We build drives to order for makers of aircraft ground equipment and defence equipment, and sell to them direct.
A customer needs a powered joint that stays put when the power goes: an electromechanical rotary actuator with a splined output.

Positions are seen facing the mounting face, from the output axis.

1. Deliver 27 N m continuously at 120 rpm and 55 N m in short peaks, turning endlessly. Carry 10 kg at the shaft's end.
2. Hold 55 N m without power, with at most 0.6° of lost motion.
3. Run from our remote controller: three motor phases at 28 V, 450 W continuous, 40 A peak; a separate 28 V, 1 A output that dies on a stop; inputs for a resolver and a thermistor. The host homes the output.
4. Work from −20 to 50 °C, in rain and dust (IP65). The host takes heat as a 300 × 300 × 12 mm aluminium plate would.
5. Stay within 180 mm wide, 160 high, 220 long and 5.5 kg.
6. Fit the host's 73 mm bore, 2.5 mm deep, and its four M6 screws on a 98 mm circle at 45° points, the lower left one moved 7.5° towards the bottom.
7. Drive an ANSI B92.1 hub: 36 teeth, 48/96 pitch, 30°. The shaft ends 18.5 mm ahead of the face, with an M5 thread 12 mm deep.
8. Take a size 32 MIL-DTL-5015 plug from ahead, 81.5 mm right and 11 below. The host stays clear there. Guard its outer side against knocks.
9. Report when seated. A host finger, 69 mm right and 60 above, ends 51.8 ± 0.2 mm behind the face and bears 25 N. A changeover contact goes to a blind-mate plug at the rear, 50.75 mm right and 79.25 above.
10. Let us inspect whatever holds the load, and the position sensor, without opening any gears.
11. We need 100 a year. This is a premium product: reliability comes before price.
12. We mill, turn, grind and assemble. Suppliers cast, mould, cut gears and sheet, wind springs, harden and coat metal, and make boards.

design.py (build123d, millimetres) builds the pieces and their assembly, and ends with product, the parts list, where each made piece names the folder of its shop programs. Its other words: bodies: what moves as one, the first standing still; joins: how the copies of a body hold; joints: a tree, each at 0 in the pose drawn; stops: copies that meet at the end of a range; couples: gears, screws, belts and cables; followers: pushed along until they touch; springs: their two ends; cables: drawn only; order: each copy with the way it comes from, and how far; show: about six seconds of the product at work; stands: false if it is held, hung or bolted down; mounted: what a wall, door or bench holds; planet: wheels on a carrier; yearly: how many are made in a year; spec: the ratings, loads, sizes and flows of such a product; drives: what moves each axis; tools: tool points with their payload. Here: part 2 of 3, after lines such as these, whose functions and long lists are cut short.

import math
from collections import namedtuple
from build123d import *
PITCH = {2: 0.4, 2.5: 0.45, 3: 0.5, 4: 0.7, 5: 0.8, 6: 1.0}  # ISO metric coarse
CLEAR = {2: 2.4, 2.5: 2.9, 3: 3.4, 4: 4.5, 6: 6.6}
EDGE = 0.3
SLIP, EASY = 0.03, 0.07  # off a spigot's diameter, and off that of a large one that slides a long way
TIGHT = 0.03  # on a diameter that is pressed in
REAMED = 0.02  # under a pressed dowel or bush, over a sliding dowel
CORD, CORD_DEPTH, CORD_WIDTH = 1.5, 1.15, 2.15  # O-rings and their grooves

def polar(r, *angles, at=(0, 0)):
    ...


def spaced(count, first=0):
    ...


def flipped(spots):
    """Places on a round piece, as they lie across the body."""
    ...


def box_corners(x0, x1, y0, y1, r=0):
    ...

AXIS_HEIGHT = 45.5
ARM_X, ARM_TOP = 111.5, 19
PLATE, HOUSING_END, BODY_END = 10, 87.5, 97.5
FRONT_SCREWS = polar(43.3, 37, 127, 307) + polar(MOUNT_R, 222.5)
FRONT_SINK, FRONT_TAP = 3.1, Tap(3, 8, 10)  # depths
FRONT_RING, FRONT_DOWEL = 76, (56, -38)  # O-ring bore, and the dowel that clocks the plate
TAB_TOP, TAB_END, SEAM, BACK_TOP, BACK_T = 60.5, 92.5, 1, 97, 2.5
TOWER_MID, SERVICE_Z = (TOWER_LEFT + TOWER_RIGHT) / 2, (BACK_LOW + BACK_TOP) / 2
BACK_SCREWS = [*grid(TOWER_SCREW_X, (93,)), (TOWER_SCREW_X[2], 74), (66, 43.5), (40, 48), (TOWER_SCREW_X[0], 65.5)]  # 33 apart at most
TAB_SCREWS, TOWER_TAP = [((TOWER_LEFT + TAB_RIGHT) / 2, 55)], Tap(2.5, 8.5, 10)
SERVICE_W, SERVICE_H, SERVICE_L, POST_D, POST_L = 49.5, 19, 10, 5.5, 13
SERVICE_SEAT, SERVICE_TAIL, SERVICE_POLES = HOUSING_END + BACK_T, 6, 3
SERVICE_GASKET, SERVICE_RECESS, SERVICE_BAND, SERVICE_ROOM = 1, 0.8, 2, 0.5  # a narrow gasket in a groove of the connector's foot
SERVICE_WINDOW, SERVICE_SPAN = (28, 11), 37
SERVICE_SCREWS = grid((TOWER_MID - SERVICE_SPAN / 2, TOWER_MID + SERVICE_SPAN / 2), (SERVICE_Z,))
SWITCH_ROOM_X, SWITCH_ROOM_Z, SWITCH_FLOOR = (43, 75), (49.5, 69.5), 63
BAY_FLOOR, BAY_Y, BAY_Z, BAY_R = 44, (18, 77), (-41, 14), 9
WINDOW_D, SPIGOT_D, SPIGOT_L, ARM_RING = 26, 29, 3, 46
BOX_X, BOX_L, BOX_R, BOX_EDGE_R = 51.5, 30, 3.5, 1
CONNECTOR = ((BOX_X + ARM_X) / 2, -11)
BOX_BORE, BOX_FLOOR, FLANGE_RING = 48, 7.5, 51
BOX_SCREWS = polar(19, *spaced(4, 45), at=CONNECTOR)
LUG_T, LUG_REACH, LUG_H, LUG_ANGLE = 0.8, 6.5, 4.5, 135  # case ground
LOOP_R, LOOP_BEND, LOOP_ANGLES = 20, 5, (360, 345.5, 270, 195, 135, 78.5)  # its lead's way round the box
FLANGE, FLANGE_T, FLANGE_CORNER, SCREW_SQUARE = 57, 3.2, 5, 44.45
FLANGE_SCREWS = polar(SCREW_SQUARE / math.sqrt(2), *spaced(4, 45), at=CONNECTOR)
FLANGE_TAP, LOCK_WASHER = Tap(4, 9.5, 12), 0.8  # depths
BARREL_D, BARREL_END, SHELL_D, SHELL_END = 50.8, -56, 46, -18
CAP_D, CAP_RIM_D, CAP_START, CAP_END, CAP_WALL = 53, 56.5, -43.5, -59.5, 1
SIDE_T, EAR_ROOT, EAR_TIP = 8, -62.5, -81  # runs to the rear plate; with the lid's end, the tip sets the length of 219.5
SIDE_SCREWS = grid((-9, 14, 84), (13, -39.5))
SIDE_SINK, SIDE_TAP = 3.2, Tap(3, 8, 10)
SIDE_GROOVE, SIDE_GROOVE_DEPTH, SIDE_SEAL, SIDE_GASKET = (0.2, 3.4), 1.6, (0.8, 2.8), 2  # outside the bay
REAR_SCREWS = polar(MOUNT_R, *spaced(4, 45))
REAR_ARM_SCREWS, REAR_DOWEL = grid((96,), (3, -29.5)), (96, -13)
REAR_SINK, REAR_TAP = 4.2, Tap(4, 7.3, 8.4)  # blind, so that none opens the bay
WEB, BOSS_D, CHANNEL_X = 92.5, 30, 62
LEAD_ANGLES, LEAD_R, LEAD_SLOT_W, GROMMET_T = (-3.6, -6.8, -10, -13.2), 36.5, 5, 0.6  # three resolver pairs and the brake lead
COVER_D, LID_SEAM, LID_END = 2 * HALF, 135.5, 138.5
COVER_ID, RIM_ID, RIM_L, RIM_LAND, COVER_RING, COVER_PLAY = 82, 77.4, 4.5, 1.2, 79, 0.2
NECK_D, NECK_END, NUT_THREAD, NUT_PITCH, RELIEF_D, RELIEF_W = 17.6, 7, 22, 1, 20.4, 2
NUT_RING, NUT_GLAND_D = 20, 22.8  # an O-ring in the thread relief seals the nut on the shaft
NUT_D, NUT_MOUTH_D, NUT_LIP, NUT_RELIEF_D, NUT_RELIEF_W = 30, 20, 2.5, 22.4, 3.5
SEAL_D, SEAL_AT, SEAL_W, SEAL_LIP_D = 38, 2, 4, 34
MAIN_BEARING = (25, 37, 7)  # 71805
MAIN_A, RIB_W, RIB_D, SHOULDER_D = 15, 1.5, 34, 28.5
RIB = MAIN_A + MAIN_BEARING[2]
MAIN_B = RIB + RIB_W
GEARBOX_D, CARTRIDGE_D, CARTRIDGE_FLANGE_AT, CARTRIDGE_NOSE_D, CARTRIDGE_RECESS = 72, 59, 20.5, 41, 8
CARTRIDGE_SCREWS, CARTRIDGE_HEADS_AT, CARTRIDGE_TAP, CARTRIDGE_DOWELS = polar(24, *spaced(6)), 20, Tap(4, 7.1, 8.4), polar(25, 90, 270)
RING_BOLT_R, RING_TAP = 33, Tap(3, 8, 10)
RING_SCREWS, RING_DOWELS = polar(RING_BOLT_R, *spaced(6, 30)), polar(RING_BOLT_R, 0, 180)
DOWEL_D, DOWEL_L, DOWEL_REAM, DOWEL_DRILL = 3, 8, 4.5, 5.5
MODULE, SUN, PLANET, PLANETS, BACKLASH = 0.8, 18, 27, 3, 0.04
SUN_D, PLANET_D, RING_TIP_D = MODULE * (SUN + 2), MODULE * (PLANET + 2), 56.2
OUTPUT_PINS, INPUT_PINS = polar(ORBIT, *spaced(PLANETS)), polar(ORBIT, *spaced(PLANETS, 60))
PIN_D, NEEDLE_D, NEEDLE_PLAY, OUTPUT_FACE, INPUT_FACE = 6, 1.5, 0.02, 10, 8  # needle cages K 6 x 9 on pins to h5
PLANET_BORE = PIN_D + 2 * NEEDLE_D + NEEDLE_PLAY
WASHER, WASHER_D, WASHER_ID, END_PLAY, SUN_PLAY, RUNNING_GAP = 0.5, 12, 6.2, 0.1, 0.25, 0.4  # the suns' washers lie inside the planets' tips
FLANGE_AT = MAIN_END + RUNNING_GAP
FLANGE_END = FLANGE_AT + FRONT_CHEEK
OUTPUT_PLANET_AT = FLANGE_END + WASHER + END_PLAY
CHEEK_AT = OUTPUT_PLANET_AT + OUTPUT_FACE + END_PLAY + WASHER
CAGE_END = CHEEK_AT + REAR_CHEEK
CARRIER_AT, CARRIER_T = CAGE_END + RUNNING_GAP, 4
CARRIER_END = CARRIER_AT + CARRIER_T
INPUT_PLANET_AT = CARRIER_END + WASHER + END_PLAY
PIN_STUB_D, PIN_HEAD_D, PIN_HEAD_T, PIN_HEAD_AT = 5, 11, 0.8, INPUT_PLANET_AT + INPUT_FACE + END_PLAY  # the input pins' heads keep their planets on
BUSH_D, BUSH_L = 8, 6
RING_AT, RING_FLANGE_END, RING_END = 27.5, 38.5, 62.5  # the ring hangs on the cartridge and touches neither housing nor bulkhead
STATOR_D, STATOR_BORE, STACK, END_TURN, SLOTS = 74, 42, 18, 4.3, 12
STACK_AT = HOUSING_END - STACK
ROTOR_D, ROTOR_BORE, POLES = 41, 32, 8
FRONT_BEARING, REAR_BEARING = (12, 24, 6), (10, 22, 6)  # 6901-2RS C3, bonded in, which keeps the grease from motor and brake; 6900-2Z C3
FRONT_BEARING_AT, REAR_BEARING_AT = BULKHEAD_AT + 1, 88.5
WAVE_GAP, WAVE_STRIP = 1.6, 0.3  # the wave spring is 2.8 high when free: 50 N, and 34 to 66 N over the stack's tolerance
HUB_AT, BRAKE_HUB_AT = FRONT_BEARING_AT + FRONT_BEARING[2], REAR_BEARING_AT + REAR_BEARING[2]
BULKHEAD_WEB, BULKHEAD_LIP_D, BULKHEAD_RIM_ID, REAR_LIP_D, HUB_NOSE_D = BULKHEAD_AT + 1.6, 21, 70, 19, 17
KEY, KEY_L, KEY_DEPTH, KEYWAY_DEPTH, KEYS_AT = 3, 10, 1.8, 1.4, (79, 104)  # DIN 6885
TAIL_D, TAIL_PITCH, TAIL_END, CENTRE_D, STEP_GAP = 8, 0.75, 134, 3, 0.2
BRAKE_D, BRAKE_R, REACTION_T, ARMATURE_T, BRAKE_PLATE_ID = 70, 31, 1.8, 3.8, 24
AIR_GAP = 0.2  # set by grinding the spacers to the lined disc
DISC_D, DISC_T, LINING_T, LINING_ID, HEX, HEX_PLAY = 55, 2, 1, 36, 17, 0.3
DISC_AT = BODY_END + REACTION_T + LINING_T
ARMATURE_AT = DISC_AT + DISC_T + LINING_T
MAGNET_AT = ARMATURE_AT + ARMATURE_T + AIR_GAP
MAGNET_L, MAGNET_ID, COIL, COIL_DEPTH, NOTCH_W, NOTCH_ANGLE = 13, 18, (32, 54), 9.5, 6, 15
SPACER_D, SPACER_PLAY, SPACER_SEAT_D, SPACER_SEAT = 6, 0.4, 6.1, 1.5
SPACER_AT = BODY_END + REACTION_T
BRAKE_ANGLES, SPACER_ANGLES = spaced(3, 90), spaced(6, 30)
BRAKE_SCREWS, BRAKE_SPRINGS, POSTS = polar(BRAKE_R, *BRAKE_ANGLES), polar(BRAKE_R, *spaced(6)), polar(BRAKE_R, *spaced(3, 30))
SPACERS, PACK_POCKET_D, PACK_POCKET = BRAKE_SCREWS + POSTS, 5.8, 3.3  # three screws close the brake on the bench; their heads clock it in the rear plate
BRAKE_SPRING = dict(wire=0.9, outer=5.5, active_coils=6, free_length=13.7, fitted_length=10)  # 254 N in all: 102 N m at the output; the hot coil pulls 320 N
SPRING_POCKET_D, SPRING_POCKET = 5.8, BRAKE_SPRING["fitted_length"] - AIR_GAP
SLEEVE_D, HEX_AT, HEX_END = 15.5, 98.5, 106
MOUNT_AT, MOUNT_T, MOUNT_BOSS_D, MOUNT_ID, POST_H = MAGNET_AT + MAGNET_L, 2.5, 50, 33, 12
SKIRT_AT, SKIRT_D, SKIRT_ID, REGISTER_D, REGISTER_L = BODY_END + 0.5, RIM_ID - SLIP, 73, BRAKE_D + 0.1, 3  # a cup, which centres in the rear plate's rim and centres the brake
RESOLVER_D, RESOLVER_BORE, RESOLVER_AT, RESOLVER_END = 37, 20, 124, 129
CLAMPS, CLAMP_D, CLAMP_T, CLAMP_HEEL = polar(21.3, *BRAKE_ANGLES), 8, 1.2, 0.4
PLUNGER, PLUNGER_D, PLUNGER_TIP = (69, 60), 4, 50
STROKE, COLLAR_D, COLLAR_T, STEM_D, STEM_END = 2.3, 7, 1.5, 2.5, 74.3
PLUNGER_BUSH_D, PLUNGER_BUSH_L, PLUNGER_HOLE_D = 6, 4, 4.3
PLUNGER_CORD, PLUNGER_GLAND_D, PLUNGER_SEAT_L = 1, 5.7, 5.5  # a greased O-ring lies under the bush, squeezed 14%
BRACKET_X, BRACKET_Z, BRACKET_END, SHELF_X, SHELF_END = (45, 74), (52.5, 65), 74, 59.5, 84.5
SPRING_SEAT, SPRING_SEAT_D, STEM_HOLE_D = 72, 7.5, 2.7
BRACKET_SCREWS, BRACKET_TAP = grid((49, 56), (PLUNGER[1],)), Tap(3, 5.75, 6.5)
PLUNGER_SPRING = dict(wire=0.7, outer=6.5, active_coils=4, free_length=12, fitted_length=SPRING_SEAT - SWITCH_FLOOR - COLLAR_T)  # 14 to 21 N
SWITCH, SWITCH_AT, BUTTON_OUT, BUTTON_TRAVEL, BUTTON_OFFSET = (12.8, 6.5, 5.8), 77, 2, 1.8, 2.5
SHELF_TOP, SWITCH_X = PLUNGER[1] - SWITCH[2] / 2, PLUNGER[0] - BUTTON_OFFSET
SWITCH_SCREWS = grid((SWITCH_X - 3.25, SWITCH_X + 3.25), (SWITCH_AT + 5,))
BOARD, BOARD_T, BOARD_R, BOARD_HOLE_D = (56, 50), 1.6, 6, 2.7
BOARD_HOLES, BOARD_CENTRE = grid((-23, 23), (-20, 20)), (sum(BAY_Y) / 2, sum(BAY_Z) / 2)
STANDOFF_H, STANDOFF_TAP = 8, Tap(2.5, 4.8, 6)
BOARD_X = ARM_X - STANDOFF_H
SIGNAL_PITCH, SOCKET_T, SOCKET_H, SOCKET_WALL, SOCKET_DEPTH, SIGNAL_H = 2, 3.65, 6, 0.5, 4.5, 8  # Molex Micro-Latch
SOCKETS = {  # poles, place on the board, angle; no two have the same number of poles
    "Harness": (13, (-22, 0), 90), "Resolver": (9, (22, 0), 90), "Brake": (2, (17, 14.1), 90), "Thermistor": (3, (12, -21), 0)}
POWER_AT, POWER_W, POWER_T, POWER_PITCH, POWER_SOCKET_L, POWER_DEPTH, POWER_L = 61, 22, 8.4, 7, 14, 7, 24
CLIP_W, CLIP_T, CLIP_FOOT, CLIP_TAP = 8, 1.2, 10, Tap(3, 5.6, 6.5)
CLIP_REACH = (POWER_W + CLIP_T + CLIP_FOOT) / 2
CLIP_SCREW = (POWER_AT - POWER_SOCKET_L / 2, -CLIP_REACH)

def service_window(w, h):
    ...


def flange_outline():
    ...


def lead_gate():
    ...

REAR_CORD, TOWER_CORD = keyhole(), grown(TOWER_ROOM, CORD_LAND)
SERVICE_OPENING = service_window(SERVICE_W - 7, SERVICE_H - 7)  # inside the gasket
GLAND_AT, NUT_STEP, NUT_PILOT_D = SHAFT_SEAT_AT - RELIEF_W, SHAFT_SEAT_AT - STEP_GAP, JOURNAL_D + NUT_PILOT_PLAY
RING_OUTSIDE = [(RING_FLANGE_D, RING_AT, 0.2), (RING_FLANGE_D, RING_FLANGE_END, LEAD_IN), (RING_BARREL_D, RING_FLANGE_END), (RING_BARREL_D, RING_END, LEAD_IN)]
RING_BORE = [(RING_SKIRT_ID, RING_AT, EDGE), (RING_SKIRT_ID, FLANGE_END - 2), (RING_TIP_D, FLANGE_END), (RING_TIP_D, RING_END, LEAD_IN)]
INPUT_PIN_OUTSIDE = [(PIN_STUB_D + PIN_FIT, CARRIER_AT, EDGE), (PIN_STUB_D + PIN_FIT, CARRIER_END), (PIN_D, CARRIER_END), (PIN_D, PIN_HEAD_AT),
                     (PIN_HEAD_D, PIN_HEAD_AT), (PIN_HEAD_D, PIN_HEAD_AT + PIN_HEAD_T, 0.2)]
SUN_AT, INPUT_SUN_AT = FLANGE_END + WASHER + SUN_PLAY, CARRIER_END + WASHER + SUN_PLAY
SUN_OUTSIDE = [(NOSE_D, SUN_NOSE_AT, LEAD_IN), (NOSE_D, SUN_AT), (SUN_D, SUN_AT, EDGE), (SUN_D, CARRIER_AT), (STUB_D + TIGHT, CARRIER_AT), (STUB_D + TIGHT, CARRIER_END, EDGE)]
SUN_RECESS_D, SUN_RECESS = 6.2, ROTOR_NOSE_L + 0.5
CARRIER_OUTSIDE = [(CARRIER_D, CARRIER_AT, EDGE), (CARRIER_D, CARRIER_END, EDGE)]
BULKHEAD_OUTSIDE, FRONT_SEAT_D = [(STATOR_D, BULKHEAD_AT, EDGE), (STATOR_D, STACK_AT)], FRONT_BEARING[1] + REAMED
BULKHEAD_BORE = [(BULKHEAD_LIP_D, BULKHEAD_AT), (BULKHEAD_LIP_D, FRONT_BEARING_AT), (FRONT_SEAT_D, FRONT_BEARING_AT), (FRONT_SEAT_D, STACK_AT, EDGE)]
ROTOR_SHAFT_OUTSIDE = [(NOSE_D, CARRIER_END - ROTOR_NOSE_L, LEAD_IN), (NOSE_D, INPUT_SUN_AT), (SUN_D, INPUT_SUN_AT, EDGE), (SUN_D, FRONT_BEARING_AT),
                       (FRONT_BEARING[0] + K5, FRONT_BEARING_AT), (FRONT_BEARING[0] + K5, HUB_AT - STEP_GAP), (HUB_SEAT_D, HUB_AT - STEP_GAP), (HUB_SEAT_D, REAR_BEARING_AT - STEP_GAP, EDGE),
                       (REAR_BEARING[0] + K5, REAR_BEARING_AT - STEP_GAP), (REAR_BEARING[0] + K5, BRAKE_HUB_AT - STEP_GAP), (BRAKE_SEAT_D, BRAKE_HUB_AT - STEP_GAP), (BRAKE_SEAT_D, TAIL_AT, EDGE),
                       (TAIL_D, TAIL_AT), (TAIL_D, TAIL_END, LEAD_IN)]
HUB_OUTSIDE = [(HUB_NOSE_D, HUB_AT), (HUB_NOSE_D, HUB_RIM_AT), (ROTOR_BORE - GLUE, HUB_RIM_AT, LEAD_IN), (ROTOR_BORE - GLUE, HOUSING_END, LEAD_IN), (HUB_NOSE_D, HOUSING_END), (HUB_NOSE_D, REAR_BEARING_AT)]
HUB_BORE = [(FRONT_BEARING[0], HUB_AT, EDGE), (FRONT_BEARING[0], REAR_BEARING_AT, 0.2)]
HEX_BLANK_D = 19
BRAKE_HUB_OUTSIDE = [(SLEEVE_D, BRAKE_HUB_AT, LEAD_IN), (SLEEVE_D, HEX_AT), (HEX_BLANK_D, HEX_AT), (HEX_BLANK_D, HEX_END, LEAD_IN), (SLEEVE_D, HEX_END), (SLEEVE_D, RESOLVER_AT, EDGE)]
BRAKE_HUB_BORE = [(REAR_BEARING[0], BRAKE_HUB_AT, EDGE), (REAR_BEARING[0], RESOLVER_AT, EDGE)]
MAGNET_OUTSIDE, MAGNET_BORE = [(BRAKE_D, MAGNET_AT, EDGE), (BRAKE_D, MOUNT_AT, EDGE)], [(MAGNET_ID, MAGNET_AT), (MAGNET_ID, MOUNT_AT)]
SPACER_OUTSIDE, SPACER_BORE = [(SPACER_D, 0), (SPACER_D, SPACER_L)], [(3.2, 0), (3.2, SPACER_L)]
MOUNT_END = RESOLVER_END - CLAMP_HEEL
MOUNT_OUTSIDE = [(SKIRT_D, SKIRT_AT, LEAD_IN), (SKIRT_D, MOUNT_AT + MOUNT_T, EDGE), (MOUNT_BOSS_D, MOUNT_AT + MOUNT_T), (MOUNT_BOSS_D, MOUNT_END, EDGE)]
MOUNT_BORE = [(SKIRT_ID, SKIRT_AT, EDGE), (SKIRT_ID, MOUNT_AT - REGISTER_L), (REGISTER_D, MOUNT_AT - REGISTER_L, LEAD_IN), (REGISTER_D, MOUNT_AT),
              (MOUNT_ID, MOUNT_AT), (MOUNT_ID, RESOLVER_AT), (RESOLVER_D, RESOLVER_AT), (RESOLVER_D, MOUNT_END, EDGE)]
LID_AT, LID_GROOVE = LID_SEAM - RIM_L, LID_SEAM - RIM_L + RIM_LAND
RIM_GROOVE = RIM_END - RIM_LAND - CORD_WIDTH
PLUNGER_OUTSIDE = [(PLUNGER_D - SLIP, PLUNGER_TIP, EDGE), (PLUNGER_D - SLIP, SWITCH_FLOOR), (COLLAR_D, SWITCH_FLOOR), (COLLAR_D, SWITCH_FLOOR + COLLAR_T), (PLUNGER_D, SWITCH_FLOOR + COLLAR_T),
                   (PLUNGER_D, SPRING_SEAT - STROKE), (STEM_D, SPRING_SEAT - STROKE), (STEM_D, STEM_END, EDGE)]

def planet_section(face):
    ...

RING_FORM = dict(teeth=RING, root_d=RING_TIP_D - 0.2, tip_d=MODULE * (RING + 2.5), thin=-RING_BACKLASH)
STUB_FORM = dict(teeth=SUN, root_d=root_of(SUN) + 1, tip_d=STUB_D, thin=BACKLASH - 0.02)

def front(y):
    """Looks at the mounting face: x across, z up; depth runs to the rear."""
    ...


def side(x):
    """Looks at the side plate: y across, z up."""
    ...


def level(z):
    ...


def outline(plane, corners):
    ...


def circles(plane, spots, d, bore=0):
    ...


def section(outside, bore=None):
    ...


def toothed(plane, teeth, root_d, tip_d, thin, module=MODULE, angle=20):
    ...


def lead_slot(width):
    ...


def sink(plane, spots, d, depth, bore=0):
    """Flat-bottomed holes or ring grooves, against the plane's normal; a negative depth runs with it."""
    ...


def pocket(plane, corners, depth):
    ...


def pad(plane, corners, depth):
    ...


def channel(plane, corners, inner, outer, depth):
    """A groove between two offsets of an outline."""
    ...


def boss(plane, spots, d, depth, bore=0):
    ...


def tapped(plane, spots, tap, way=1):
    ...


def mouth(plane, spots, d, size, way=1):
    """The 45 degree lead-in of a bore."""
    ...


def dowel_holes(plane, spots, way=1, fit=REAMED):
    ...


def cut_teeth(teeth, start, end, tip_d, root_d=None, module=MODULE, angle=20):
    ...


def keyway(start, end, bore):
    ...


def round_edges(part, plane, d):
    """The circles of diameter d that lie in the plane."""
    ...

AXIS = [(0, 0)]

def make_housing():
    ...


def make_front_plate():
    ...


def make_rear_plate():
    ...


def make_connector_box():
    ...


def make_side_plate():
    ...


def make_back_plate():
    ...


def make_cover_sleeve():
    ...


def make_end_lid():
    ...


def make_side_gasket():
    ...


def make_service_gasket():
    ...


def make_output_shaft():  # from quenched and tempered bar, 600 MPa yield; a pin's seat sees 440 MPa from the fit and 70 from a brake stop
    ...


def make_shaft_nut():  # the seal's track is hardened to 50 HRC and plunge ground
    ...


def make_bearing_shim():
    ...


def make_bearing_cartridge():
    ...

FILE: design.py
def make_ring_gear():  # cut from tempered bar of 300 HB and never quenched after, so it stays round; its hollow flanks see 525 MPa at peak torque
    with BuildPart() as ring:
        revolve(section(RING_OUTSIDE, RING_BORE), Axis.Z)
        extrude(toothed(level(RING_AT), **RING_FORM), RING_END - RING_AT, dir=(0, 0, 1), mode=Mode.SUBTRACT)
        tapped(level(RING_AT), RING_SCREWS, RING_TAP, -1)
        dowel_holes(level(RING_AT), RING_DOWELS, -1, -REAMED)
    return ring.part


def planet(face):  # suns and planets are run in after hardening, not ground on the flanks; the backlash for that is 0.08 at the suns and 0.05 at the ring
    with BuildPart() as wheel:
        revolve(section(*planet_section(face)), Axis.Z)
        cut_teeth(PLANET, 0, face, PLANET_D)
    return wheel.part


def make_output_planet():
    return planet(OUTPUT_FACE)


def make_input_planet():
    return planet(INPUT_FACE)


def make_thrust_washer():
    with BuildPart() as washer:
        boss(level(WASHER), AXIS, WASHER_D, WASHER, bore=WASHER_ID)
    return washer.part


# Input stage and motor
def make_output_sun():
    with BuildPart() as sun:
        revolve(section(SUN_OUTSIDE), Axis.Z)
        cut_teeth(SUN, SUN_AT, CARRIER_END, SUN_D)
        sink(level(CARRIER_END), AXIS, SUN_RECESS_D, SUN_RECESS)
    return sun.part


def make_input_carrier():
    with BuildPart() as carrier:
        revolve(section(CARRIER_OUTSIDE), Axis.Z)
        extrude(toothed(level(CARRIER_AT), **STUB_FORM), CARRIER_END - CARRIER_AT, dir=(0, 0, 1), mode=Mode.SUBTRACT)
        sink(level(CARRIER_END), INPUT_PINS, PIN_STUB_D, CARRIER_T)
    return carrier.part


def make_input_pin():
    with BuildPart() as pin:
        revolve(section(INPUT_PIN_OUTSIDE), Axis.Z)
    return pin.part


def make_bulkhead():
    with BuildPart() as bulkhead:
        revolve(section(BULKHEAD_OUTSIDE, BULKHEAD_BORE), Axis.Z)
        sink(level(STACK_AT), AXIS, BULKHEAD_RIM_ID, STACK_AT - BULKHEAD_WEB, bore=BOSS_D)
    return bulkhead.part


def key_seats():
    """Station and floor of each key seat."""
    return [(at, bearing[0] / 2 - KEY_DEPTH) for at, bearing in zip(KEYS_AT, (FRONT_BEARING, REAR_BEARING))]


def make_rotor_shaft():
    with BuildPart() as shaft:
        revolve(section(ROTOR_SHAFT_OUTSIDE), Axis.Z)
        cut_teeth(SUN, INPUT_SUN_AT, FRONT_BEARING_AT, SUN_D)
        mouth(level(TAIL_END), AXIS, 0, CENTRE_D / 2)
        for at, floor in key_seats():
            with BuildSketch(side(floor)):
                with Locations((0, at)):
                    SlotOverall(KEY_L, KEY, rotation=90)
            extrude(amount=KEY, mode=Mode.SUBTRACT)
    return shaft.part


def make_rotor_hub():
    with BuildPart() as hub:
        revolve(section(HUB_OUTSIDE, HUB_BORE), Axis.Z)
        keyway(HUB_AT, REAR_BEARING_AT, FRONT_BEARING[0])
    return hub.part


# Brake and resolver
def hexagon(across_flats):
    return polar(across_flats / math.sqrt(3), *spaced(6))


def make_brake_hub():
    with BuildPart() as hub:
        revolve(section(BRAKE_HUB_OUTSIDE, BRAKE_HUB_BORE), Axis.Z)
        flats = circles(level(HEX_AT), AXIS, HEX_BLANK_D + 2) - outline(level(HEX_AT), hexagon(HEX))
        extrude(flats, HEX_END - HEX_AT, dir=(0, 0, 1), mode=Mode.SUBTRACT)
        keyway(BRAKE_HUB_AT, RESOLVER_AT, REAR_BEARING[0])
    return hub.part


def make_brake_disc():
    with BuildPart() as disc:
        boss(level(DISC_T), AXIS, DISC_D, DISC_T)
        pocket(level(DISC_T), hexagon(HEX + HEX_PLAY), DISC_T)
    return disc.part


def make_reaction_plate():
    with BuildPart() as plate:
        boss(level(REACTION_T), AXIS, BRAKE_D, REACTION_T, bore=BRAKE_PLATE_ID)
        sink(level(REACTION_T), SPACERS, CLEAR[3], REACTION_T)
    return plate.part


def make_armature():
    with BuildPart() as armature:
        boss(level(ARMATURE_T), AXIS, BRAKE_D, ARMATURE_T, bore=BRAKE_PLATE_ID)
        with BuildSketch():
            with PolarLocations(BRAKE_R + SPACER_D, len(SPACER_ANGLES), SPACER_ANGLES[0]):
                SlotCenterToCenter(2 * SPACER_D, SPACER_D + SPACER_PLAY)
        extrude(amount=ARMATURE_T, mode=Mode.SUBTRACT)
    return armature.part


def make_brake_spacer():
    with BuildPart() as spacer:
        revolve(section(SPACER_OUTSIDE, SPACER_BORE), Axis.Z)
    return spacer.part


def make_brake_body():
    with BuildPart() as body:
        revolve(section(MAGNET_OUTSIDE, MAGNET_BORE), Axis.Z)
        poles = level(MAGNET_AT)
        sink(poles, AXIS, COIL[1], -COIL_DEPTH, bore=COIL[0])
        with BuildSketch(poles):
            with PolarLocations(BRAKE_R, 1, NOTCH_ANGLE):
                Rectangle(BRAKE_D - COIL[1] + 2, NOTCH_W)
        extrude(amount=COIL_DEPTH, mode=Mode.SUBTRACT)
        sink(poles, BRAKE_SPRINGS, SPRING_POCKET_D, -SPRING_POCKET)
        sink(poles, BRAKE_SCREWS, CLEAR[3], -MAGNET_L)
        sink(poles, POSTS, 3, -MAGNET_L)
        sink(poles, SPACERS, SPACER_SEAT_D, -SPACER_SEAT)
    return body.part


def coil_spring(sizes):
    with BuildPart() as spring:
        boss(level(0), AXIS, sizes["outer"], -sizes["fitted_length"], bore=sizes["outer"] - 2 * sizes["wire"])
    return spring.part


def make_brake_spring():
    return coil_spring(BRAKE_SPRING)


def make_resolver_mount():
    with BuildPart() as mount:
        revolve(section(MOUNT_OUTSIDE, MOUNT_BORE), Axis.Z)
        pocket(level(MOUNT_END), lead_gate(), MOUNT_END - SKIRT_AT)
        sink(level(MOUNT_AT), SPACERS, CLEAR[3], -MOUNT_T)
        sink(level(MOUNT_END), CLAMPS, 2.5, MOUNT_END - MOUNT_AT)
    return mount.part


# Interlock and board
def make_plunger():
    with BuildPart() as plunger:
        revolve(section(PLUNGER_OUTSIDE), Axis.Z)
    return plunger.part


def make_plunger_spring():
    return coil_spring(PLUNGER_SPRING)


def make_switch_bracket():
    with BuildPart() as bracket:
        face = front(SWITCH_FLOOR)
        pad(face, box_corners(*BRACKET_X, *BRACKET_Z), BRACKET_END - SWITCH_FLOOR)
        pad(front(BRACKET_END), box_corners(SHELF_X, BRACKET_X[1], BRACKET_Z[0], SHELF_TOP), SHELF_END - BRACKET_END)
        sink(face, [PLUNGER], SPRING_SEAT_D, SPRING_SEAT - SWITCH_FLOOR)
        sink(face, [PLUNGER], STEM_HOLE_D, BRACKET_END - SWITCH_FLOOR)
        sink(face, BRACKET_SCREWS, CLEAR[3], BRACKET_END - SWITCH_FLOOR)
        sink(level(SHELF_TOP), SWITCH_SCREWS, 2, SHELF_TOP - BRACKET_Z[0])
    return bracket.part


def make_filter_board():
    with BuildPart() as board:
        pad(level(BOARD_T), box_corners(-BOARD[0] / 2, BOARD[0] / 2, -BOARD[1] / 2, BOARD[1] / 2, BOARD_R), BOARD_T)
        sink(level(BOARD_T), BOARD_HOLES, BOARD_HOLE_D, BOARD_T)
    return board.part


# Bought parts
HEADS = {2: (3.8, 1.5), 2.5: (4.5, 2), 3: (5.5, 2.5), 4: (7, 3)}  # ISO 4762: head, key


def cap_screw(d, length):
    head, key = HEADS[d]
    with BuildPart() as screw:
        revolve(section([(d, -length, 0.12 * d), (d, 0), (head, 0), (head, d, 0.1 * d)]), Axis.Z)
        pocket(level(d), hexagon(key), 0.55 * d)
    return screw.part


def button_screw(length):
    with BuildPart() as screw:  # ISO 7380 M2.5
        revolve(section([(2.5, -length, 0.3), (2.5, 0), (4.7, 0), (4.7, 0.2), (4.2, 0.6), (3.2, 1.1), (2, 1.4)]), Axis.Z)
        pocket(level(1.4), hexagon(1.5), 1)
    return screw.part


def sunk_screw(length):
    with BuildPart() as screw:  # ISO 10642 M3
        revolve(section([(3, -length, 0.3), (3, -1.86), (6.72, 0)]), Axis.Z)
        pocket(level(0), hexagon(2), 1.3)
    return screw.part


def tube(bore, d, length, edge=0, bore_edge=0):
    with BuildPart() as part:
        revolve(section(*([(size, z, c) if c else (size, z) for z in (0, length)] for size, c in ((d, edge), (bore, bore_edge)))), Axis.Z)
    return part.part


def pin(d, length):
    return tube(0, d, length, 0.1 * d)


def o_ring(bore, cord=CORD):
    with BuildPart() as ring:
        Torus((bore + cord) / 2, cord / 2)
    return ring.part


def laid_o_ring(corners):
    """An O-ring as it lies in a groove that isn't round."""
    path = outline(Plane.XY, corners).wire()
    with BuildPart() as ring:
        with BuildSketch(Plane(path @ 0, z_dir=path % 0)):
            Circle(CORD / 2)
        sweep(path=path)
    return ring.part


def inner_ring(bore, d, width):
    return tube(bore, bore + 3.8, width, bore_edge=EDGE)


def outer_ring(bore, d, width):
    """With its balls and its seals or shields."""
    land, gap = d - 3.6, bore + 4
    with BuildPart() as ring:
        revolve(section([(d, 0, EDGE), (d, width, EDGE)], [(land, 0), (land, 0.4), (gap, 0.4), (gap, width - 0.4), (land, width - 0.4), (land, width)]), Axis.Z)
    return ring.part


def make_lip_seal():
    with BuildPart() as seal:
        revolve(section([(SEAL_D, 0), (SEAL_D, SEAL_W, EDGE)], [(NUT_D + 1, 0), (NUT_D - 0.4, 2.8), (NUT_D + 0.6, 3.6), (NUT_D + 2, 3.6), (NUT_D + 3, 1.2), (SEAL_D - 2.4, 1.2), (SEAL_D - 2.4, SEAL_W)]), Axis.Z)
    return seal.part


def make_wave_spring():
    """It clings in its seat; its gap isn't drawn"""
    rise, waves = WAVE_GAP - WAVE_STRIP + 0.2, 3
    rims = [Edge.make_spline([(*polar(r, a)[0], rise * (1 + math.cos(math.radians(waves * a))) / 2) for a in spaced(24)], periodic=True, parameters=list(range(25))) for r in (8.6, 10.98)]
    with BuildPart() as spring:
        add(Solid.extrude(Face.make_surface_from_curves(*rims), (0, 0, WAVE_STRIP)))
    return spring.part


def make_lead_grommet():
    with BuildPart() as grommet:
        extrude(lead_slot(LEAD_SLOT_W + 0.04) - lead_slot(LEAD_SLOT_W - 2 * GROMMET_T), BODY_END - WEB, dir=(0, -1, 0))
    return grommet.part


def make_synchro_clamp():
    with BuildPart() as clamp:  # its heel stands on the mount, its lip on the stator
        boss(level(CLAMP_T), AXIS, CLAMP_D, CLAMP_T + CLAMP_HEEL, bore=2.7)
        pocket(level(0), box_corners(-CLAMP_D / 2, 2, -CLAMP_D / 2, CLAMP_D / 2), CLAMP_HEEL)
    return clamp.part


def make_ground_lug():
    with BuildPart() as lug:
        pad(level(LUG_T), box_corners(3, LUG_REACH, -1.4, 1.4), LUG_T)
        boss(level(LUG_T), AXIS, 7.2, LUG_T, bore=4.3)
        boss(level(LUG_H), [(LUG_REACH, 0)], 3.2, LUG_H)
    return lug.part


def make_key():
    with BuildPart() as key:
        with BuildSketch(side(0)):
            SlotOverall(KEY_L, KEY, rotation=90)
        extrude(amount=KEY)
    return key.part


def make_tail_nut():
    with BuildPart() as nut:  # ISO 4035
        revolve(section([(15, 0, 0.8), (15, 4, 0.8)], [(TAIL_D, 0), (TAIL_D, 4)]), Axis.Z)
        extrude(outline(level(0), hexagon(13)), 4, dir=(0, 0, 1), mode=Mode.INTERSECT)
    return nut.part


def standoff(d, across_flats, height, stud):
    with BuildPart() as post:
        pad(level(height), hexagon(across_flats), height)
        boss(level(0), AXIS, d, stud)
        sink(level(height), AXIS, d, 6)
    return post.part


def wound_core(d, bore, start, end, overhang, coils, coil_r, coil_size):
    with BuildPart() as core:
        boss(level(end), AXIS, d, end - start, bore=bore)
        with BuildSketch(level(start)):
            with PolarLocations(bore / 2, coils, 180 / coils):
                Rectangle(3, 1.5)
        extrude(amount=end - start, mode=Mode.SUBTRACT)
        with PolarLocations(coil_r, coils), Locations((0, 0, (start + end) / 2)):
            add(coil(*coil_size, end - start + 2 * overhang, overhang))
    return core.part


def coil(depth, width, length, overhang):
    with BuildPart() as turns:
        with BuildSketch(side(0)):
            RectangleRounded(width, length, min(0.45 * width, 0.9 * overhang))
        extrude(amount=depth / 2, both=True)
    return turns.part


def make_stator():
    return wound_core(STATOR_D, STATOR_BORE, STACK_AT, HOUSING_END, END_TURN, SLOTS, 28.25, (10.5, 11.5))


def make_rotor():
    with BuildPart() as rotor:  # eight magnets on a yoke, under a sleeve
        boss(level(HOUSING_END), AXIS, ROTOR_D, STACK, bore=ROTOR_BORE)
        with BuildSketch(level(STACK_AT)):
            with PolarLocations(ROTOR_D / 2 - 1.7, POLES):
                Rectangle(2.4, 1.5)
        extrude(amount=STACK, mode=Mode.SUBTRACT)
    return rotor.part


def make_resolver_stator():
    return wound_core(RESOLVER_D - SLIP, RESOLVER_BORE, RESOLVER_AT, RESOLVER_END, 3, 10, 13.6, (3.6, 6))


def make_receptacle():
    seat = -BOX_L
    face = seat - FLANGE_T
    with BuildPart() as receptacle:
        pad(front(face), flange_outline(), FLANGE_T)
        sink(front(face), FLANGE_SCREWS, CLEAR[4], FLANGE_T)
        boss(front(seat), [CONNECTOR], SHELL_D, SHELL_END - seat)
        boss(front(face), [CONNECTOR], BARREL_D + 1.2, -0.6)
        boss(front(BARREL_END), [CONNECTOR], BARREL_D, face - BARREL_END)
        for k in range(4):  # the turns of the coupling thread behind the cap
            sink(front(CAP_START + 0.2 + k * 25.4 / 18), [CONNECTOR], BARREL_D, 0.6, bore=BARREL_D - 1.4)
        sink(front(BARREL_END), [CONNECTOR], 45, 16)
        pad(front(BARREL_END + 1), box_corners(CONNECTOR[0] - 1.5, CONNECTOR[0] + 1.5, CONNECTOR[1] + 21, CONNECTOR[1] + 23), 15)
        for d, r, angles in ((5.7, 11, (0, 180)), (3.6, 9, (90, 240, 300)), (2.4, 2.5, (90, 270)), (1.6, 18, spaced(16, 11.25))):
            boss(front(BARREL_END + 5), polar(r, *angles, at=CONNECTOR), d, 11)
    return receptacle.part

def make_shipping_cap():
    with BuildPart() as cap:
        revolve(section([(CAP_RIM_D, CAP_END, EDGE), (CAP_RIM_D, CAP_END + CAP_WALL), (CAP_D, CAP_END + CAP_WALL), (CAP_D, CAP_START)],
                        [(0, CAP_END), (0, CAP_END + CAP_WALL), (BARREL_D - 0.04, CAP_END + CAP_WALL), (BARREL_D - 0.04, CAP_START, EDGE)]), Axis.Z)
    return cap.part


def make_service_connector():
    seat, left, right = SERVICE_SEAT, TOWER_MID - SERVICE_W / 2, TOWER_MID + SERVICE_W / 2
    with BuildPart() as connector:
        with BuildSketch(front(seat)) as shell:
            with Locations((TOWER_MID, SERVICE_Z)):
                RectangleRounded(SERVICE_W, SERVICE_H, 1)
            with Locations((left, SERVICE_Z), (right, SERVICE_Z)):
                Circle(POST_D / 2)
            fillet(shell.vertices().filter_by(lambda v: abs(abs(v.Y - SERVICE_Z) - POST_D / 2) < 0.01), 1)
        extrude(amount=SERVICE_L, dir=(0, 1, 0))
        boss(front(seat + SERVICE_L), [(left, SERVICE_Z), (right, SERVICE_Z)], POST_D - 0.1, POST_L - SERVICE_L)
        fillet(round_edges(connector, front(seat + POST_L), POST_D - 0.1), 0.8)
        channel(front(seat), SERVICE_OPENING, -SERVICE_ROOM, SERVICE_BAND + SERVICE_ROOM, SERVICE_RECESS)
        pad(front(seat - SERVICE_TAIL), service_window(SERVICE_WINDOW[0] - 0.6, SERVICE_WINDOW[1] - 0.6), SERVICE_TAIL)
        plug_room(Plane((TOWER_MID, seat - SERVICE_TAIL, SERVICE_Z), x_dir=(1, 0, 0), z_dir=(0, -1, 0)), SERVICE_POLES)
        pocket(front(seat + SERVICE_L), service_window(30, 13), -7)
        boss(front(seat + 3), [(TOWER_MID + x, SERVICE_Z) for x in (-6, 0, 6)], 1.6, 5)
        sink(front(seat), SERVICE_SCREWS, 2.5, 7.5)
    return connector.part


def make_switch():
    w, depth, h = SWITCH
    with BuildPart() as switch:
        pad(level(SHELF_TOP + h), box_corners(SWITCH_X - w / 2, SWITCH_X + w / 2, SWITCH_AT, SWITCH_AT + depth), h)
        sink(level(SHELF_TOP + h), SWITCH_SCREWS, 2.1, h)
        sink(front(SWITCH_AT), [PLUNGER], 2.05, 3.4)
        boss(front(SWITCH_AT + depth), [(SWITCH_X + x, PLUNGER[1]) for x in (-5, 0, 5)], 1, 3)
    return switch.part


def signal_shell(poles, shrink=0):
    a, b = SIGNAL_PITCH * (poles + 1) / 2 - shrink, SOCKET_T / 2 - shrink
    return box_corners(-a, a, -b, b)


def plug_room(plane, poles):
    """The slot in one wall keys the plug."""
    pocket(plane, signal_shell(poles, SOCKET_WALL), SOCKET_DEPTH)
    pocket(plane, box_corners(-0.6, 0.6, 0, SOCKET_T / 2 + 0.1), SOCKET_DEPTH)


def socket(poles):
    with BuildPart() as header:
        pad(level(SOCKET_H), signal_shell(poles), SOCKET_H)
        plug_room(level(SOCKET_H), poles)
    return header.part


def plug(poles):
    with BuildPart() as shell:
        pad(level(SOCKET_H), signal_shell(poles, SOCKET_WALL - 0.02), SOCKET_DEPTH)
        pad(level(SOCKET_H), box_corners(-0.5, 0.5, 0, SOCKET_T / 2), SOCKET_DEPTH)
        pad(level(SIGNAL_H), signal_shell(poles), SIGNAL_H - SOCKET_H)
    return shell.part


def power_shell(shrink=0):
    """MR60 outline; the two cut corners key it."""
    a, b = POWER_W / 2 - shrink, POWER_T / 2 - shrink
    return [(-a, -b), (a, -b), (a, b - 2), (a - 2, b), (2 - a, b), (-a, b - 2)]


def make_power_socket():
    with BuildPart() as shell:
        pad(level(POWER_SOCKET_L), power_shell(), POWER_SOCKET_L)
        pocket(level(POWER_SOCKET_L), power_shell(0.8), POWER_DEPTH)
    return shell.part


def make_power_plug():
    with BuildPart() as shell:
        pad(level(POWER_SOCKET_L), power_shell(0.78), POWER_DEPTH)
        pad(level(POWER_L), power_shell(), POWER_L - POWER_SOCKET_L)
    return shell.part


def make_plug_clip():
    a, floor, top, t = POWER_W / 2, -POWER_T / 2, POWER_T / 2 - TIGHT, CLIP_T
    with BuildPart() as clip:
        pad(level((POWER_SOCKET_L + CLIP_W) / 2), [(a, floor), (a + CLIP_FOOT, floor), (a + CLIP_FOOT, floor + t), (a + t, floor + t), (a + t, top + t, 2 * t), (-a - t, top + t, 2 * t),
                                                   (-a - t, floor + 1), (-a, floor + 1), (-a, top, t), (a, top, t)], CLIP_W)
        sink(front(floor), [(CLIP_REACH, POWER_SOCKET_L / 2)], CLEAR[3], t)
    return clip.part


# Places
BODY = Location((0, 0, AXIS_HEIGHT))
ROUND = BODY * Location((0, 0, 0), (-90, 0, 0))
ON_BOARD = BODY * Location(Plane((BOARD_X, *BOARD_CENTRE), x_dir=(0, 1, 0), z_dir=(-1, 0, 0)))
ON_BAY_FLOOR = BODY * Location(Plane((BAY_FLOOR + POWER_T / 2, POWER_AT, 0), x_dir=(0, 0, -1), z_dir=(0, -1, 0)))


def at(station, spot=(0, 0), turn=0):
    """On the axis, or at a place of a round piece, with z to the rear."""
    return ROUND * Location((*spot, station), (0, 0, turn))


def rearward(station, spot):
    return at(station, (spot[0], -spot[1]))


def forward(station, spot=(0, 0), turn=0):
    return BODY * Location(front(station)) * Location((*spot, 0), (0, 0, turn))


def sideways(x, spot=(0, 0)):
    return BODY * Location(side(x)) * Location(spot)


def socket_place(name):
    _, spot, angle = SOCKETS[name]
    return ON_BOARD * Location((*spot, BOARD_T), (0, 0, angle))


if __name__ == "__main__":
    washer, output_planet, input_planet, key = make_thrust_washer(), make_output_planet(), make_input_planet(), make_key()
    main_inner, main_outer, spacer, brake_spring = inner_ring(*MAIN_BEARING), outer_ring(*MAIN_BEARING), make_brake_spacer(), make_brake_spring()
    tower_screw, clamp, input_pin, dowel = button_screw(10), make_synchro_clamp(), make_input_pin(), pin(DOWEL_D, DOWEL_L)
    washer_places = [*(at(y, p) for y in (FLANGE_END, CHEEK_AT - WASHER) for p in OUTPUT_PINS), *(at(CARRIER_END, p) for p in INPUT_PINS), at(SUN_AT - WASHER), at(INPUT_SUN_AT - WASHER)]
    flange_face, cord_at = -BOX_L - FLANGE_T, CORD_DEPTH - CORD / 2
    assembly = Compound(children=[
        BODY * make_housing(),  # Housing-1
        BODY * make_front_plate(),  # Front plate-1
        BODY * make_rear_plate(),  # Rear plate-1
        BODY * make_connector_box(),  # Connector box-1
        BODY * make_side_plate(),  # Side plate-1
        forward(SERVICE_SEAT) * make_back_plate(),  # Back plate-1
        ROUND * make_cover_sleeve(),  # Cover sleeve-1
        ROUND * make_end_lid(),  # End lid-1
        sideways(ARM_X + SIDE_GROOVE_DEPTH - SIDE_GASKET) * make_side_gasket(),  # Side gasket-1
        forward(SERVICE_SEAT + SERVICE_RECESS) * make_service_gasket(),  # Service gasket-1
        BODY * make_lead_grommet(),  # Lead grommet-1
        at(PLATE + cord_at) * o_ring(FRONT_RING),  # Front O-ring-1
        forward(HOUSING_END - cord_at) * laid_o_ring(REAR_CORD),  # Rear O-ring-1
        forward(HOUSING_END - cord_at) * laid_o_ring(TOWER_CORD),  # Tower O-ring-1
        rearward(cord_at - BOX_L, CONNECTOR) * o_ring(FLANGE_RING),  # Flange O-ring-1
        *[rearward(y, CONNECTOR) * o_ring(ARM_RING) for y in (PLATE + cord_at, -cord_at)],  # Arm O-ring
        *[at(y + CORD_WIDTH / 2) * o_ring(COVER_RING) for y in (RIM_GROOVE, LID_GROOVE)],  # Cover O-ring
        *[forward(FRONT_SINK, p) * cap_screw(3, 14) for p in FRONT_SCREWS],  # Front screw
        *[rearward(BODY_END - REAR_SINK, p) * cap_screw(4, 12) for p in REAR_SCREWS + REAR_ARM_SCREWS],  # Rear screw
        rearward(PLATE - DOWEL_L / 2, FRONT_DOWEL) * dowel,  # Front dowel-1
        rearward(HOUSING_END - DOWEL_L / 2, REAR_DOWEL) * dowel,  # Rear dowel-1
        *[rearward(SERVICE_SEAT, p) * tower_screw for p in BACK_SCREWS],  # Tower screw
        *[rearward(TAB_END, p) * tower_screw for p in TAB_SCREWS],  # Tower screw
        forward(-BOX_FLOOR, BOX_SCREWS[0], LUG_ANGLE) * make_ground_lug(),  # Ground lug-1
        *[forward(-BOX_FLOOR - LUG_T * (k == 0), p) * cap_screw(4, 25) for k, p in enumerate(BOX_SCREWS)],  # Box screw
        *[sideways(ARM_X + SIDE_T - SIDE_SINK, p) * cap_screw(3, 12) for p in SIDE_SCREWS],  # Side screw
        *[at(LID_END - 0.09, p) * sunk_screw(8) for p in POSTS],  # Lid screw
        BODY * make_receptacle(),  # Receptacle-1
        *[forward(flange_face, p) * tube(4.1, 7, LOCK_WASHER) for p in FLANGE_SCREWS],  # Lock washer
        *[forward(flange_face - LOCK_WASHER, p) * cap_screw(4, 12) for p in FLANGE_SCREWS],  # Flange screw
        rearward(0, CONNECTOR) * make_shipping_cap(),  # Shipping cap-1
        BODY * make_service_connector(),  # Service connector-1
        *[forward(HOUSING_END, p) * cap_screw(2.5, 8) for p in SERVICE_SCREWS],  # Service screw
        forward(SERVICE_SEAT - SERVICE_TAIL + SOCKET_H, (TOWER_MID, SERVICE_Z)) * plug(SERVICE_POLES),  # Switch plug-1
        ROUND * make_output_shaft(),  # Output shaft-1
        ROUND * make_shaft_nut(),  # Shaft nut-1
        at(GLAND_AT + RELIEF_W / 2) * o_ring(NUT_RING),  # Nut O-ring-1
        at(SEAL_AT) * make_lip_seal(),  # Lip seal-1
        *[at(y) * main_inner for y in (MAIN_A, MAIN_B)],  # Output bearing inner
        *[at(y) * main_outer for y in (MAIN_A, MAIN_B)],  # Output bearing outer
        at(RIB) * make_bearing_shim(),  # Bearing shim-1
        ROUND * make_bearing_cartridge(),  # Bearing cartridge-1
        *[at(CARTRIDGE_HEADS_AT, p) * cap_screw(4, 16) for p in CARTRIDGE_SCREWS],  # Cartridge screw
        *[at(PLATE - DOWEL_L / 2, p) * dowel for p in CARTRIDGE_DOWELS],  # Cartridge dowel
        ROUND * make_ring_gear(),  # Ring gear-1
        *[forward(CARTRIDGE_FLANGE_AT, p) * cap_screw(3, 14) for p in RING_SCREWS],  # Ring screw
        *[at(RING_AT - DOWEL_L / 2, p) * dowel for p in RING_DOWELS],  # Ring dowel
        *[at(FLANGE_AT, p) * tube(0, PIN_D, CAGE_END - FLANGE_AT, EDGE) for p in OUTPUT_PINS],  # Output pin
        *[at(OUTPUT_PLANET_AT, p) * output_planet for p in OUTPUT_PINS],  # Output planet
        *[at(OUTPUT_PLANET_AT, p) * tube(PIN_D + NEEDLE_PLAY, PLANET_BORE, OUTPUT_FACE) for p in OUTPUT_PINS],  # Output needles
        at(FLANGE_END - BUSH_L) * tube(PIN_D, BUSH_D, BUSH_L, EDGE),  # Sun bush-1
        ROUND * make_output_sun(),  # Output sun-1
        ROUND * make_input_carrier(),  # Input carrier-1
        *[at(0, p) * input_pin for p in INPUT_PINS],  # Input pin
        *[at(INPUT_PLANET_AT, p, 60) * input_planet for p in INPUT_PINS],  # Input planet
        *[at(INPUT_PLANET_AT, p) * tube(PIN_D + NEEDLE_PLAY, PLANET_BORE, INPUT_FACE) for p in INPUT_PINS],  # Input needles
        *[place * washer for place in washer_places],  # Thrust washer
        ROUND * make_bulkhead(),  # Bulkhead-1
        ROUND * make_stator(),  # Stator-1
        ROUND * make_rotor_shaft(),  # Rotor shaft-1
        ROUND * make_rotor_hub(),  # Rotor hub-1
        ROUND * make_rotor(),  # Rotor-1
        *[at(y, (floor, 0)) * key for y, floor in key_seats()],  # Key
        at(FRONT_BEARING_AT) * inner_ring(*FRONT_BEARING),  # Front bearing inner-1
        at(FRONT_BEARING_AT) * outer_ring(*FRONT_BEARING),  # Front bearing outer-1
        at(REAR_BEARING_AT) * inner_ring(*REAR_BEARING),  # Rear bearing inner-1
        at(REAR_BEARING_AT) * outer_ring(*REAR_BEARING),  # Rear bearing outer-1
        at(BRAKE_HUB_AT - 0.1) * make_wave_spring(),  # Wave spring-1
        ROUND * make_brake_hub(),  # Brake hub-1
        at(BODY_END) * make_reaction_plate(),  # Reaction plate-1
        at(DISC_AT) * make_brake_disc(),  # Brake disc-1
        *[at(y) * tube(LINING_ID, DISC_D, LINING_T) for y in (DISC_AT - LINING_T, DISC_AT + DISC_T)],  # Brake lining
        at(ARMATURE_AT) * make_armature(),  # Armature-1
        *[at(SPACER_AT, p) * spacer for p in SPACERS],  # Brake spacer
        *[forward(BODY_END, p) * cap_screw(3, 16) for p in flipped(POSTS)],  # Brake pack screw
        *[at(MAGNET_AT - AIR_GAP, p) * brake_spring for p in BRAKE_SPRINGS],  # Brake spring
        ROUND * make_brake_body(),  # Brake body-1
        at(MAGNET_AT + 0.5) * tube(COIL[0] + 0.4, COIL[1] - 0.4, COIL_DEPTH - 0.5),  # Brake coil-1
        *[at(MOUNT_AT + MOUNT_T, p) * cap_screw(3, 30) for p in BRAKE_SCREWS],  # Brake screw
        ROUND * make_resolver_mount(),  # Resolver mount-1
        ROUND * make_resolver_stator(),  # Resolver stator-1
        at(RESOLVER_AT) * tube(TAIL_D + 0.02, RESOLVER_BORE - 0.8, RESOLVER_END - RESOLVER_AT),  # Resolver rotor-1
        at(RESOLVER_END) * make_tail_nut(),  # Tail nut-1
        *[at(RESOLVER_END, p, a) * clamp for p, a in zip(CLAMPS, BRAKE_ANGLES)],  # Synchro clamp
        *[at(RESOLVER_END + CLAMP_T, p) * cap_screw(2.5, 8) for p in CLAMPS],  # Clamp screw
        *[at(MOUNT_AT + MOUNT_T, p) * standoff(3, 5.5, POST_H, 6) for p in POSTS],  # Lid post
        rearward(0, PLUNGER) * make_plunger(),  # Plunger-1
        rearward(SWITCH_FLOOR - PLUNGER_BUSH_L, PLUNGER) * tube(PLUNGER_D + 0.02, PLUNGER_BUSH_D, PLUNGER_BUSH_L, EDGE),  # Plunger bush-1
        rearward(SWITCH_FLOOR - (PLUNGER_BUSH_L + PLUNGER_SEAT_L) / 2, PLUNGER) * o_ring(PLUNGER_D, PLUNGER_CORD),  # Plunger O-ring-1
        rearward(SWITCH_FLOOR + COLLAR_T, PLUNGER) * make_plunger_spring(),  # Plunger spring-1
        BODY * make_switch_bracket(),  # Switch bracket-1
        *[rearward(BRACKET_END, p) * cap_screw(3, 16) for p in BRACKET_SCREWS],  # Bracket screw
        BODY * make_switch(),  # Switch-1
        rearward(SWITCH_AT - BUTTON_OUT, PLUNGER) * pin(2, 3.5),  # Switch button-1
        *[BODY * Location((*p, SHELF_TOP + SWITCH[2])) * cap_screw(2, 10) for p in SWITCH_SCREWS],  # Switch screw
        ON_BOARD * make_filter_board(),  # Filter board-1
        *[ON_BOARD * Location((*p, -STANDOFF_H)) * standoff(2.5, 4.5, STANDOFF_H, 4) for p in BOARD_HOLES],  # Board standoff
        *[ON_BOARD * Location((*p, BOARD_T)) * cap_screw(2.5, 6) for p in BOARD_HOLES],  # Board screw
        ON_BAY_FLOOR * make_power_socket(),  # Power socket-1
        ON_BAY_FLOOR * make_power_plug(),  # Power plug-1
        ON_BAY_FLOOR * make_plug_clip(),  # Plug clip-1
        sideways(BAY_FLOOR + CLIP_T, CLIP_SCREW) * cap_screw(3, 6),  # Clip screw-1
        socket_place("Harness") * socket(SOCKETS["Harness"][0]),  # Harness socket-1
        socket_place("Harness") * plug(SOCKETS["Harness"][0]),  # Harness plug-1
        socket_place("Resolver") * socket(SOCKETS["Resolver"][0]),  # Resolver socket-1
        socket_place("Resolver") * plug(SOCKETS["Resolver"][0]),  # Resolver plug-1
        socket_place("Brake") * socket(SOCKETS["Brake"][0]),  # Brake socket-1
        socket_place("Brake") * plug(SOCKETS["Brake"][0]),  # Brake plug-1
        socket_place("Thermistor") * socket(SOCKETS["Thermistor"][0]),  # Thermistor socket-1
        socket_place("Thermistor") * plug(SOCKETS["Thermistor"][0]),  # Thermistor plug-1
    ])


def copies(name, *numbers):
    """Copies 1 to n of a piece, or those from the first number to the second."""
    return [f"{name}-{k}" for k in range(numbers[0] if len(numbers) > 1 else 1, numbers[-1] + 1)]


def made(name, material, finish, **more):
    return {name: {"folder": name.lower().replace(" ", "_"), "material": material, "finish": finish, **more}}


def bought(name, what, finish="stainless steel", **more):
    return {name: {"bought": what, "finish": finish, **more}}


def thread(male, d, start, end, pitch=None):
    return {"male": male, "d": d, "pitch": pitch or PITCH[d], "from": list(start), "to": list(end)}


def standoff_threads(d, height, stud):
    return [thread(True, d, (0, 0, 0), (0, 0, -stud)), thread(False, d, (0, 0, height), (0, 0, height - 6))]


def point(x, y, z):
    return [x, y, z + AXIS_HEIGHT]


def hinge(name, on, spot=(0, 0), station=0):
    return {"name": name, "type": "hinge", "on": on, "moves": name, "at": point(spot[0], station, -spot[1]), "axis": [0, 1, 0]}


def slide(name, spot, station, travel):
    return {"name": name, "type": "slide", "on": "frame", "moves": name, "at": point(spot[0], station, spot[1]), "axis": [0, 1, 0], "range": [0, travel]}


def put(what, way=None, travel=30):
    return {"put": [what] if isinstance(what, str) else what, **({"from": way, "travel": travel} if way else {})}


def group(name, *steps):
    return {"group": name, "steps": list(steps)}


def bearing(name, k=1):
    return [f"{name} bearing inner-{k}", f"{name} bearing outer-{k}"]


def through_window(k):
    """A planet with its needles and washers goes into the cage from the side."""
    (x, y), = polar(1, spaced(PLANETS)[k - 1])
    return [group(f"planet {k}", put(f"Output planet-{k}"), put(f"Output needles-{k}", REAR, 15)), put(f"@planet {k}", [x, 0, -y], 25),
            put([f"Thrust washer-{k}", f"Thrust washer-{k + PLANETS}"], [x, 0, -y], 25)]


def cable(d, colour, *way):
    return {"d": d, "finish": f"{colour} plastic", "through": [["frame", point(*p), list(heading)] for p, heading in way]}


def plug_top(name, pole=0):
    """Where a lead leaves its plug, so many poles above the middle."""
    _, (u, v), _ = SOCKETS[name]
    return (BOARD_X - BOARD_T - SIGNAL_H, BOARD_CENTRE[0] + u, BOARD_CENTRE[1] - v + pole * SIGNAL_PITCH)


def lead(k, station):
    """Between the brake and the cover, in line with the slot in the rear plate."""
    (x, z), = polar(LEAD_R, LEAD_ANGLES[k])
    return (x, station, z)


def resolver_pair(k):
    x, _, z = lead(k, 0)
    end = plug_top("Resolver", 3 - 3 * k)
    return cable(1.9, "grey", ((math.sqrt(15.4 ** 2 - z ** 2), 131, z), RIGHT), ((x - 8.5, 131, z), RIGHT), (lead(k, 122.5), FRONT), (lead(k, 93.5), FRONT),
                 ((43, 84, z), [1, -0.8, 0]), ((64, end[1] + 2, z), [1, -0.3, 0]), (end, RIGHT))


def ground_lead():
    """Its loop lets the receptacle lie aside while the box and the lug are screwed down."""
    lug_top = -BOX_FLOOR - LUG_H
    stations = [SHELL_END, *[SHELL_END + LOOP_BEND] * 3, *[lug_top - LOOP_BEND] * 2]
    places = [(x, y, z) for (x, z), y in zip(polar(LOOP_R, *LOOP_ANGLES, at=CONNECTOR), stations)]
    headings = [REAR, *([s, 0, -c] for c, s in polar(1, *LOOP_ANGLES[1:]))]
    return cable(1.6, "green", *zip(places, headings), ((LUG_X, lug_top, LUG_Z), REAR))


def notch(r, station=114.5):
    (x, z), = polar(r, -NOTCH_ANGLE)
    return (x, station, z)


NOTCH_WAY = notch(1, 0)
FRONT, REAR, UP, DOWN, RIGHT, LEFT = [0, -1, 0], [0, 1, 0], [0, 0, 1], [0, 0, -1], [1, 0, 0], [-1, 0, 0]
ALUMINIUM, STAINLESS, GEAR_STEEL = "aluminium 6061-T6", "stainless steel 303", "case-hardening steel 16MnCr5"
BLACK, BRIGHT, STEEL, RUBBER = "#505156 anodised aluminium", "stainless steel", "steel", "black rubber"
SOCKET_COPIES, PLUG_COPIES = ([f"{name} {kind}-1" for name in SOCKETS] for kind in ("socket", "plug"))
MOTOR = "frameless brushless motor 74 x 18, 12 slots, 8 poles, 28 V 380 W, 1.2 N m at 3000 rpm, with thermistor"
MICROSWITCH = "sealed long-stroke microswitch 12.8 x 6.5 x 5.8, changeover, 30 V 1 A"  # trips at 0.7 of 1.8; the plunger presses it 1.6 at most
(LUG_X, LUG_Z), = polar(LUG_REACH, LUG_ANGLE, at=BOX_SCREWS[0])
THREE = range(1, PLANETS + 1)
LEAD_Y, PHASE_X, PHASES = 90.2, BAY_FLOOR + POWER_T / 2, list(zip((-1, 0, 1), ("red", "yellow", "blue")))
SEALED_BEARING, HARD_DOWEL = "sealed ball bearing 6901-2RS C3, 12 x 24 x 6", "hardened dowel pin ISO 8734 3 x 8"
SHIELDED_BEARING = "shielded ball bearing 6900-2Z C3, 10 x 22 x 6"

product = {
    "name": "Rotary actuator with splined output",
    "yearly": 100,
    "pieces": {
        **made("Housing", ALUMINIUM, BLACK), **made("Front plate", "aluminium 7075-T6", "nickel"), **made("Rear plate", ALUMINIUM, BLACK),
        **made("Connector box", ALUMINIUM, "#38383b anodised aluminium"), **made("Side plate", ALUMINIUM, "#38383b anodised aluminium"), **made("Back plate", "aluminium 5052-H32", BLACK),
        **made("Cover sleeve", ALUMINIUM, BLACK), **made("End lid", ALUMINIUM, BLACK),
        **made("Side gasket", "rubber FKM", RUBBER), **made("Service gasket", "rubber FKM", RUBBER),
        **made("Output shaft", "stainless steel 420", BRIGHT, threads=[thread(True, NUT_THREAD, (0, 0, NECK_END), (0, 0, GLAND_AT), NUT_PITCH)]),
        **made("Shaft nut", "stainless steel 420", BRIGHT, threads=[thread(False, NUT_THREAD, (0, 0, GLAND_AT), (0, 0, NUT_LIP + NUT_RELIEF_W), NUT_PITCH)]),
        **made("Bearing shim", STAINLESS, BRIGHT), **made("Bearing cartridge", "aluminium 7075-T6", "aluminium"),
        **made("Ring gear", "alloy steel 42CrMo4", STEEL), **made("Output planet", GEAR_STEEL, STEEL), **made("Input planet", GEAR_STEEL, STEEL), **made("Output sun", GEAR_STEEL, STEEL),
        **made("Input carrier", "alloy steel 42CrMo4", "blackened steel"), **made("Input pin", "bearing steel 100Cr6", STEEL),
        **made("Thrust washer", "phosphor bronze", "bronze"), **made("Bulkhead", STAINLESS, BRIGHT),
        **made("Rotor shaft", GEAR_STEEL, STEEL, threads=[thread(True, TAIL_D, (0, 0, TAIL_END), (0, 0, RESOLVER_END - 1.5), TAIL_PITCH)]),
        **made("Rotor hub", "stainless steel 420", BRIGHT), **made("Brake hub", "stainless steel 420", BRIGHT),
        **made("Reaction plate", "stainless steel 420", BRIGHT), **made("Brake disc", "stainless steel 304", BRIGHT), **made("Armature", "mild steel S235", "nickel"),
        **made("Brake spacer", STAINLESS, BRIGHT), **made("Brake spring", "spring steel", STEEL), **made("Brake body", "mild steel S235", "nickel"),
        **made("Resolver mount", ALUMINIUM, "aluminium"), **made("Plunger", "stainless steel 420", BRIGHT), **made("Plunger spring", "spring steel", STEEL),
        **made("Switch bracket", ALUMINIUM, "aluminium"), **made("Filter board", "FR4", "green plastic"),
        **bought("Stator", MOTOR, "copper", grams=400),
        **bought("Rotor", MOTOR, STEEL, grams=70),
        **bought("Resolver stator", "frameless resolver stator, size 15, 7 V 10 kHz", "copper", grams=38),
        **bought("Resolver rotor", "frameless resolver rotor, size 15", STEEL, grams=9),
        **bought("Brake coil", "potted brake coil 53.6 x 32.4 x 9, 28 V 14 W", "copper", grams=75),
        **bought("Brake lining", "friction lining 55 x 36 x 1", "#5a4632 plastic", material="bakelite", grams=3),
        **bought("Output bearing inner", "angular contact ball bearing 71805, 25 x 37 x 7", grams=8),
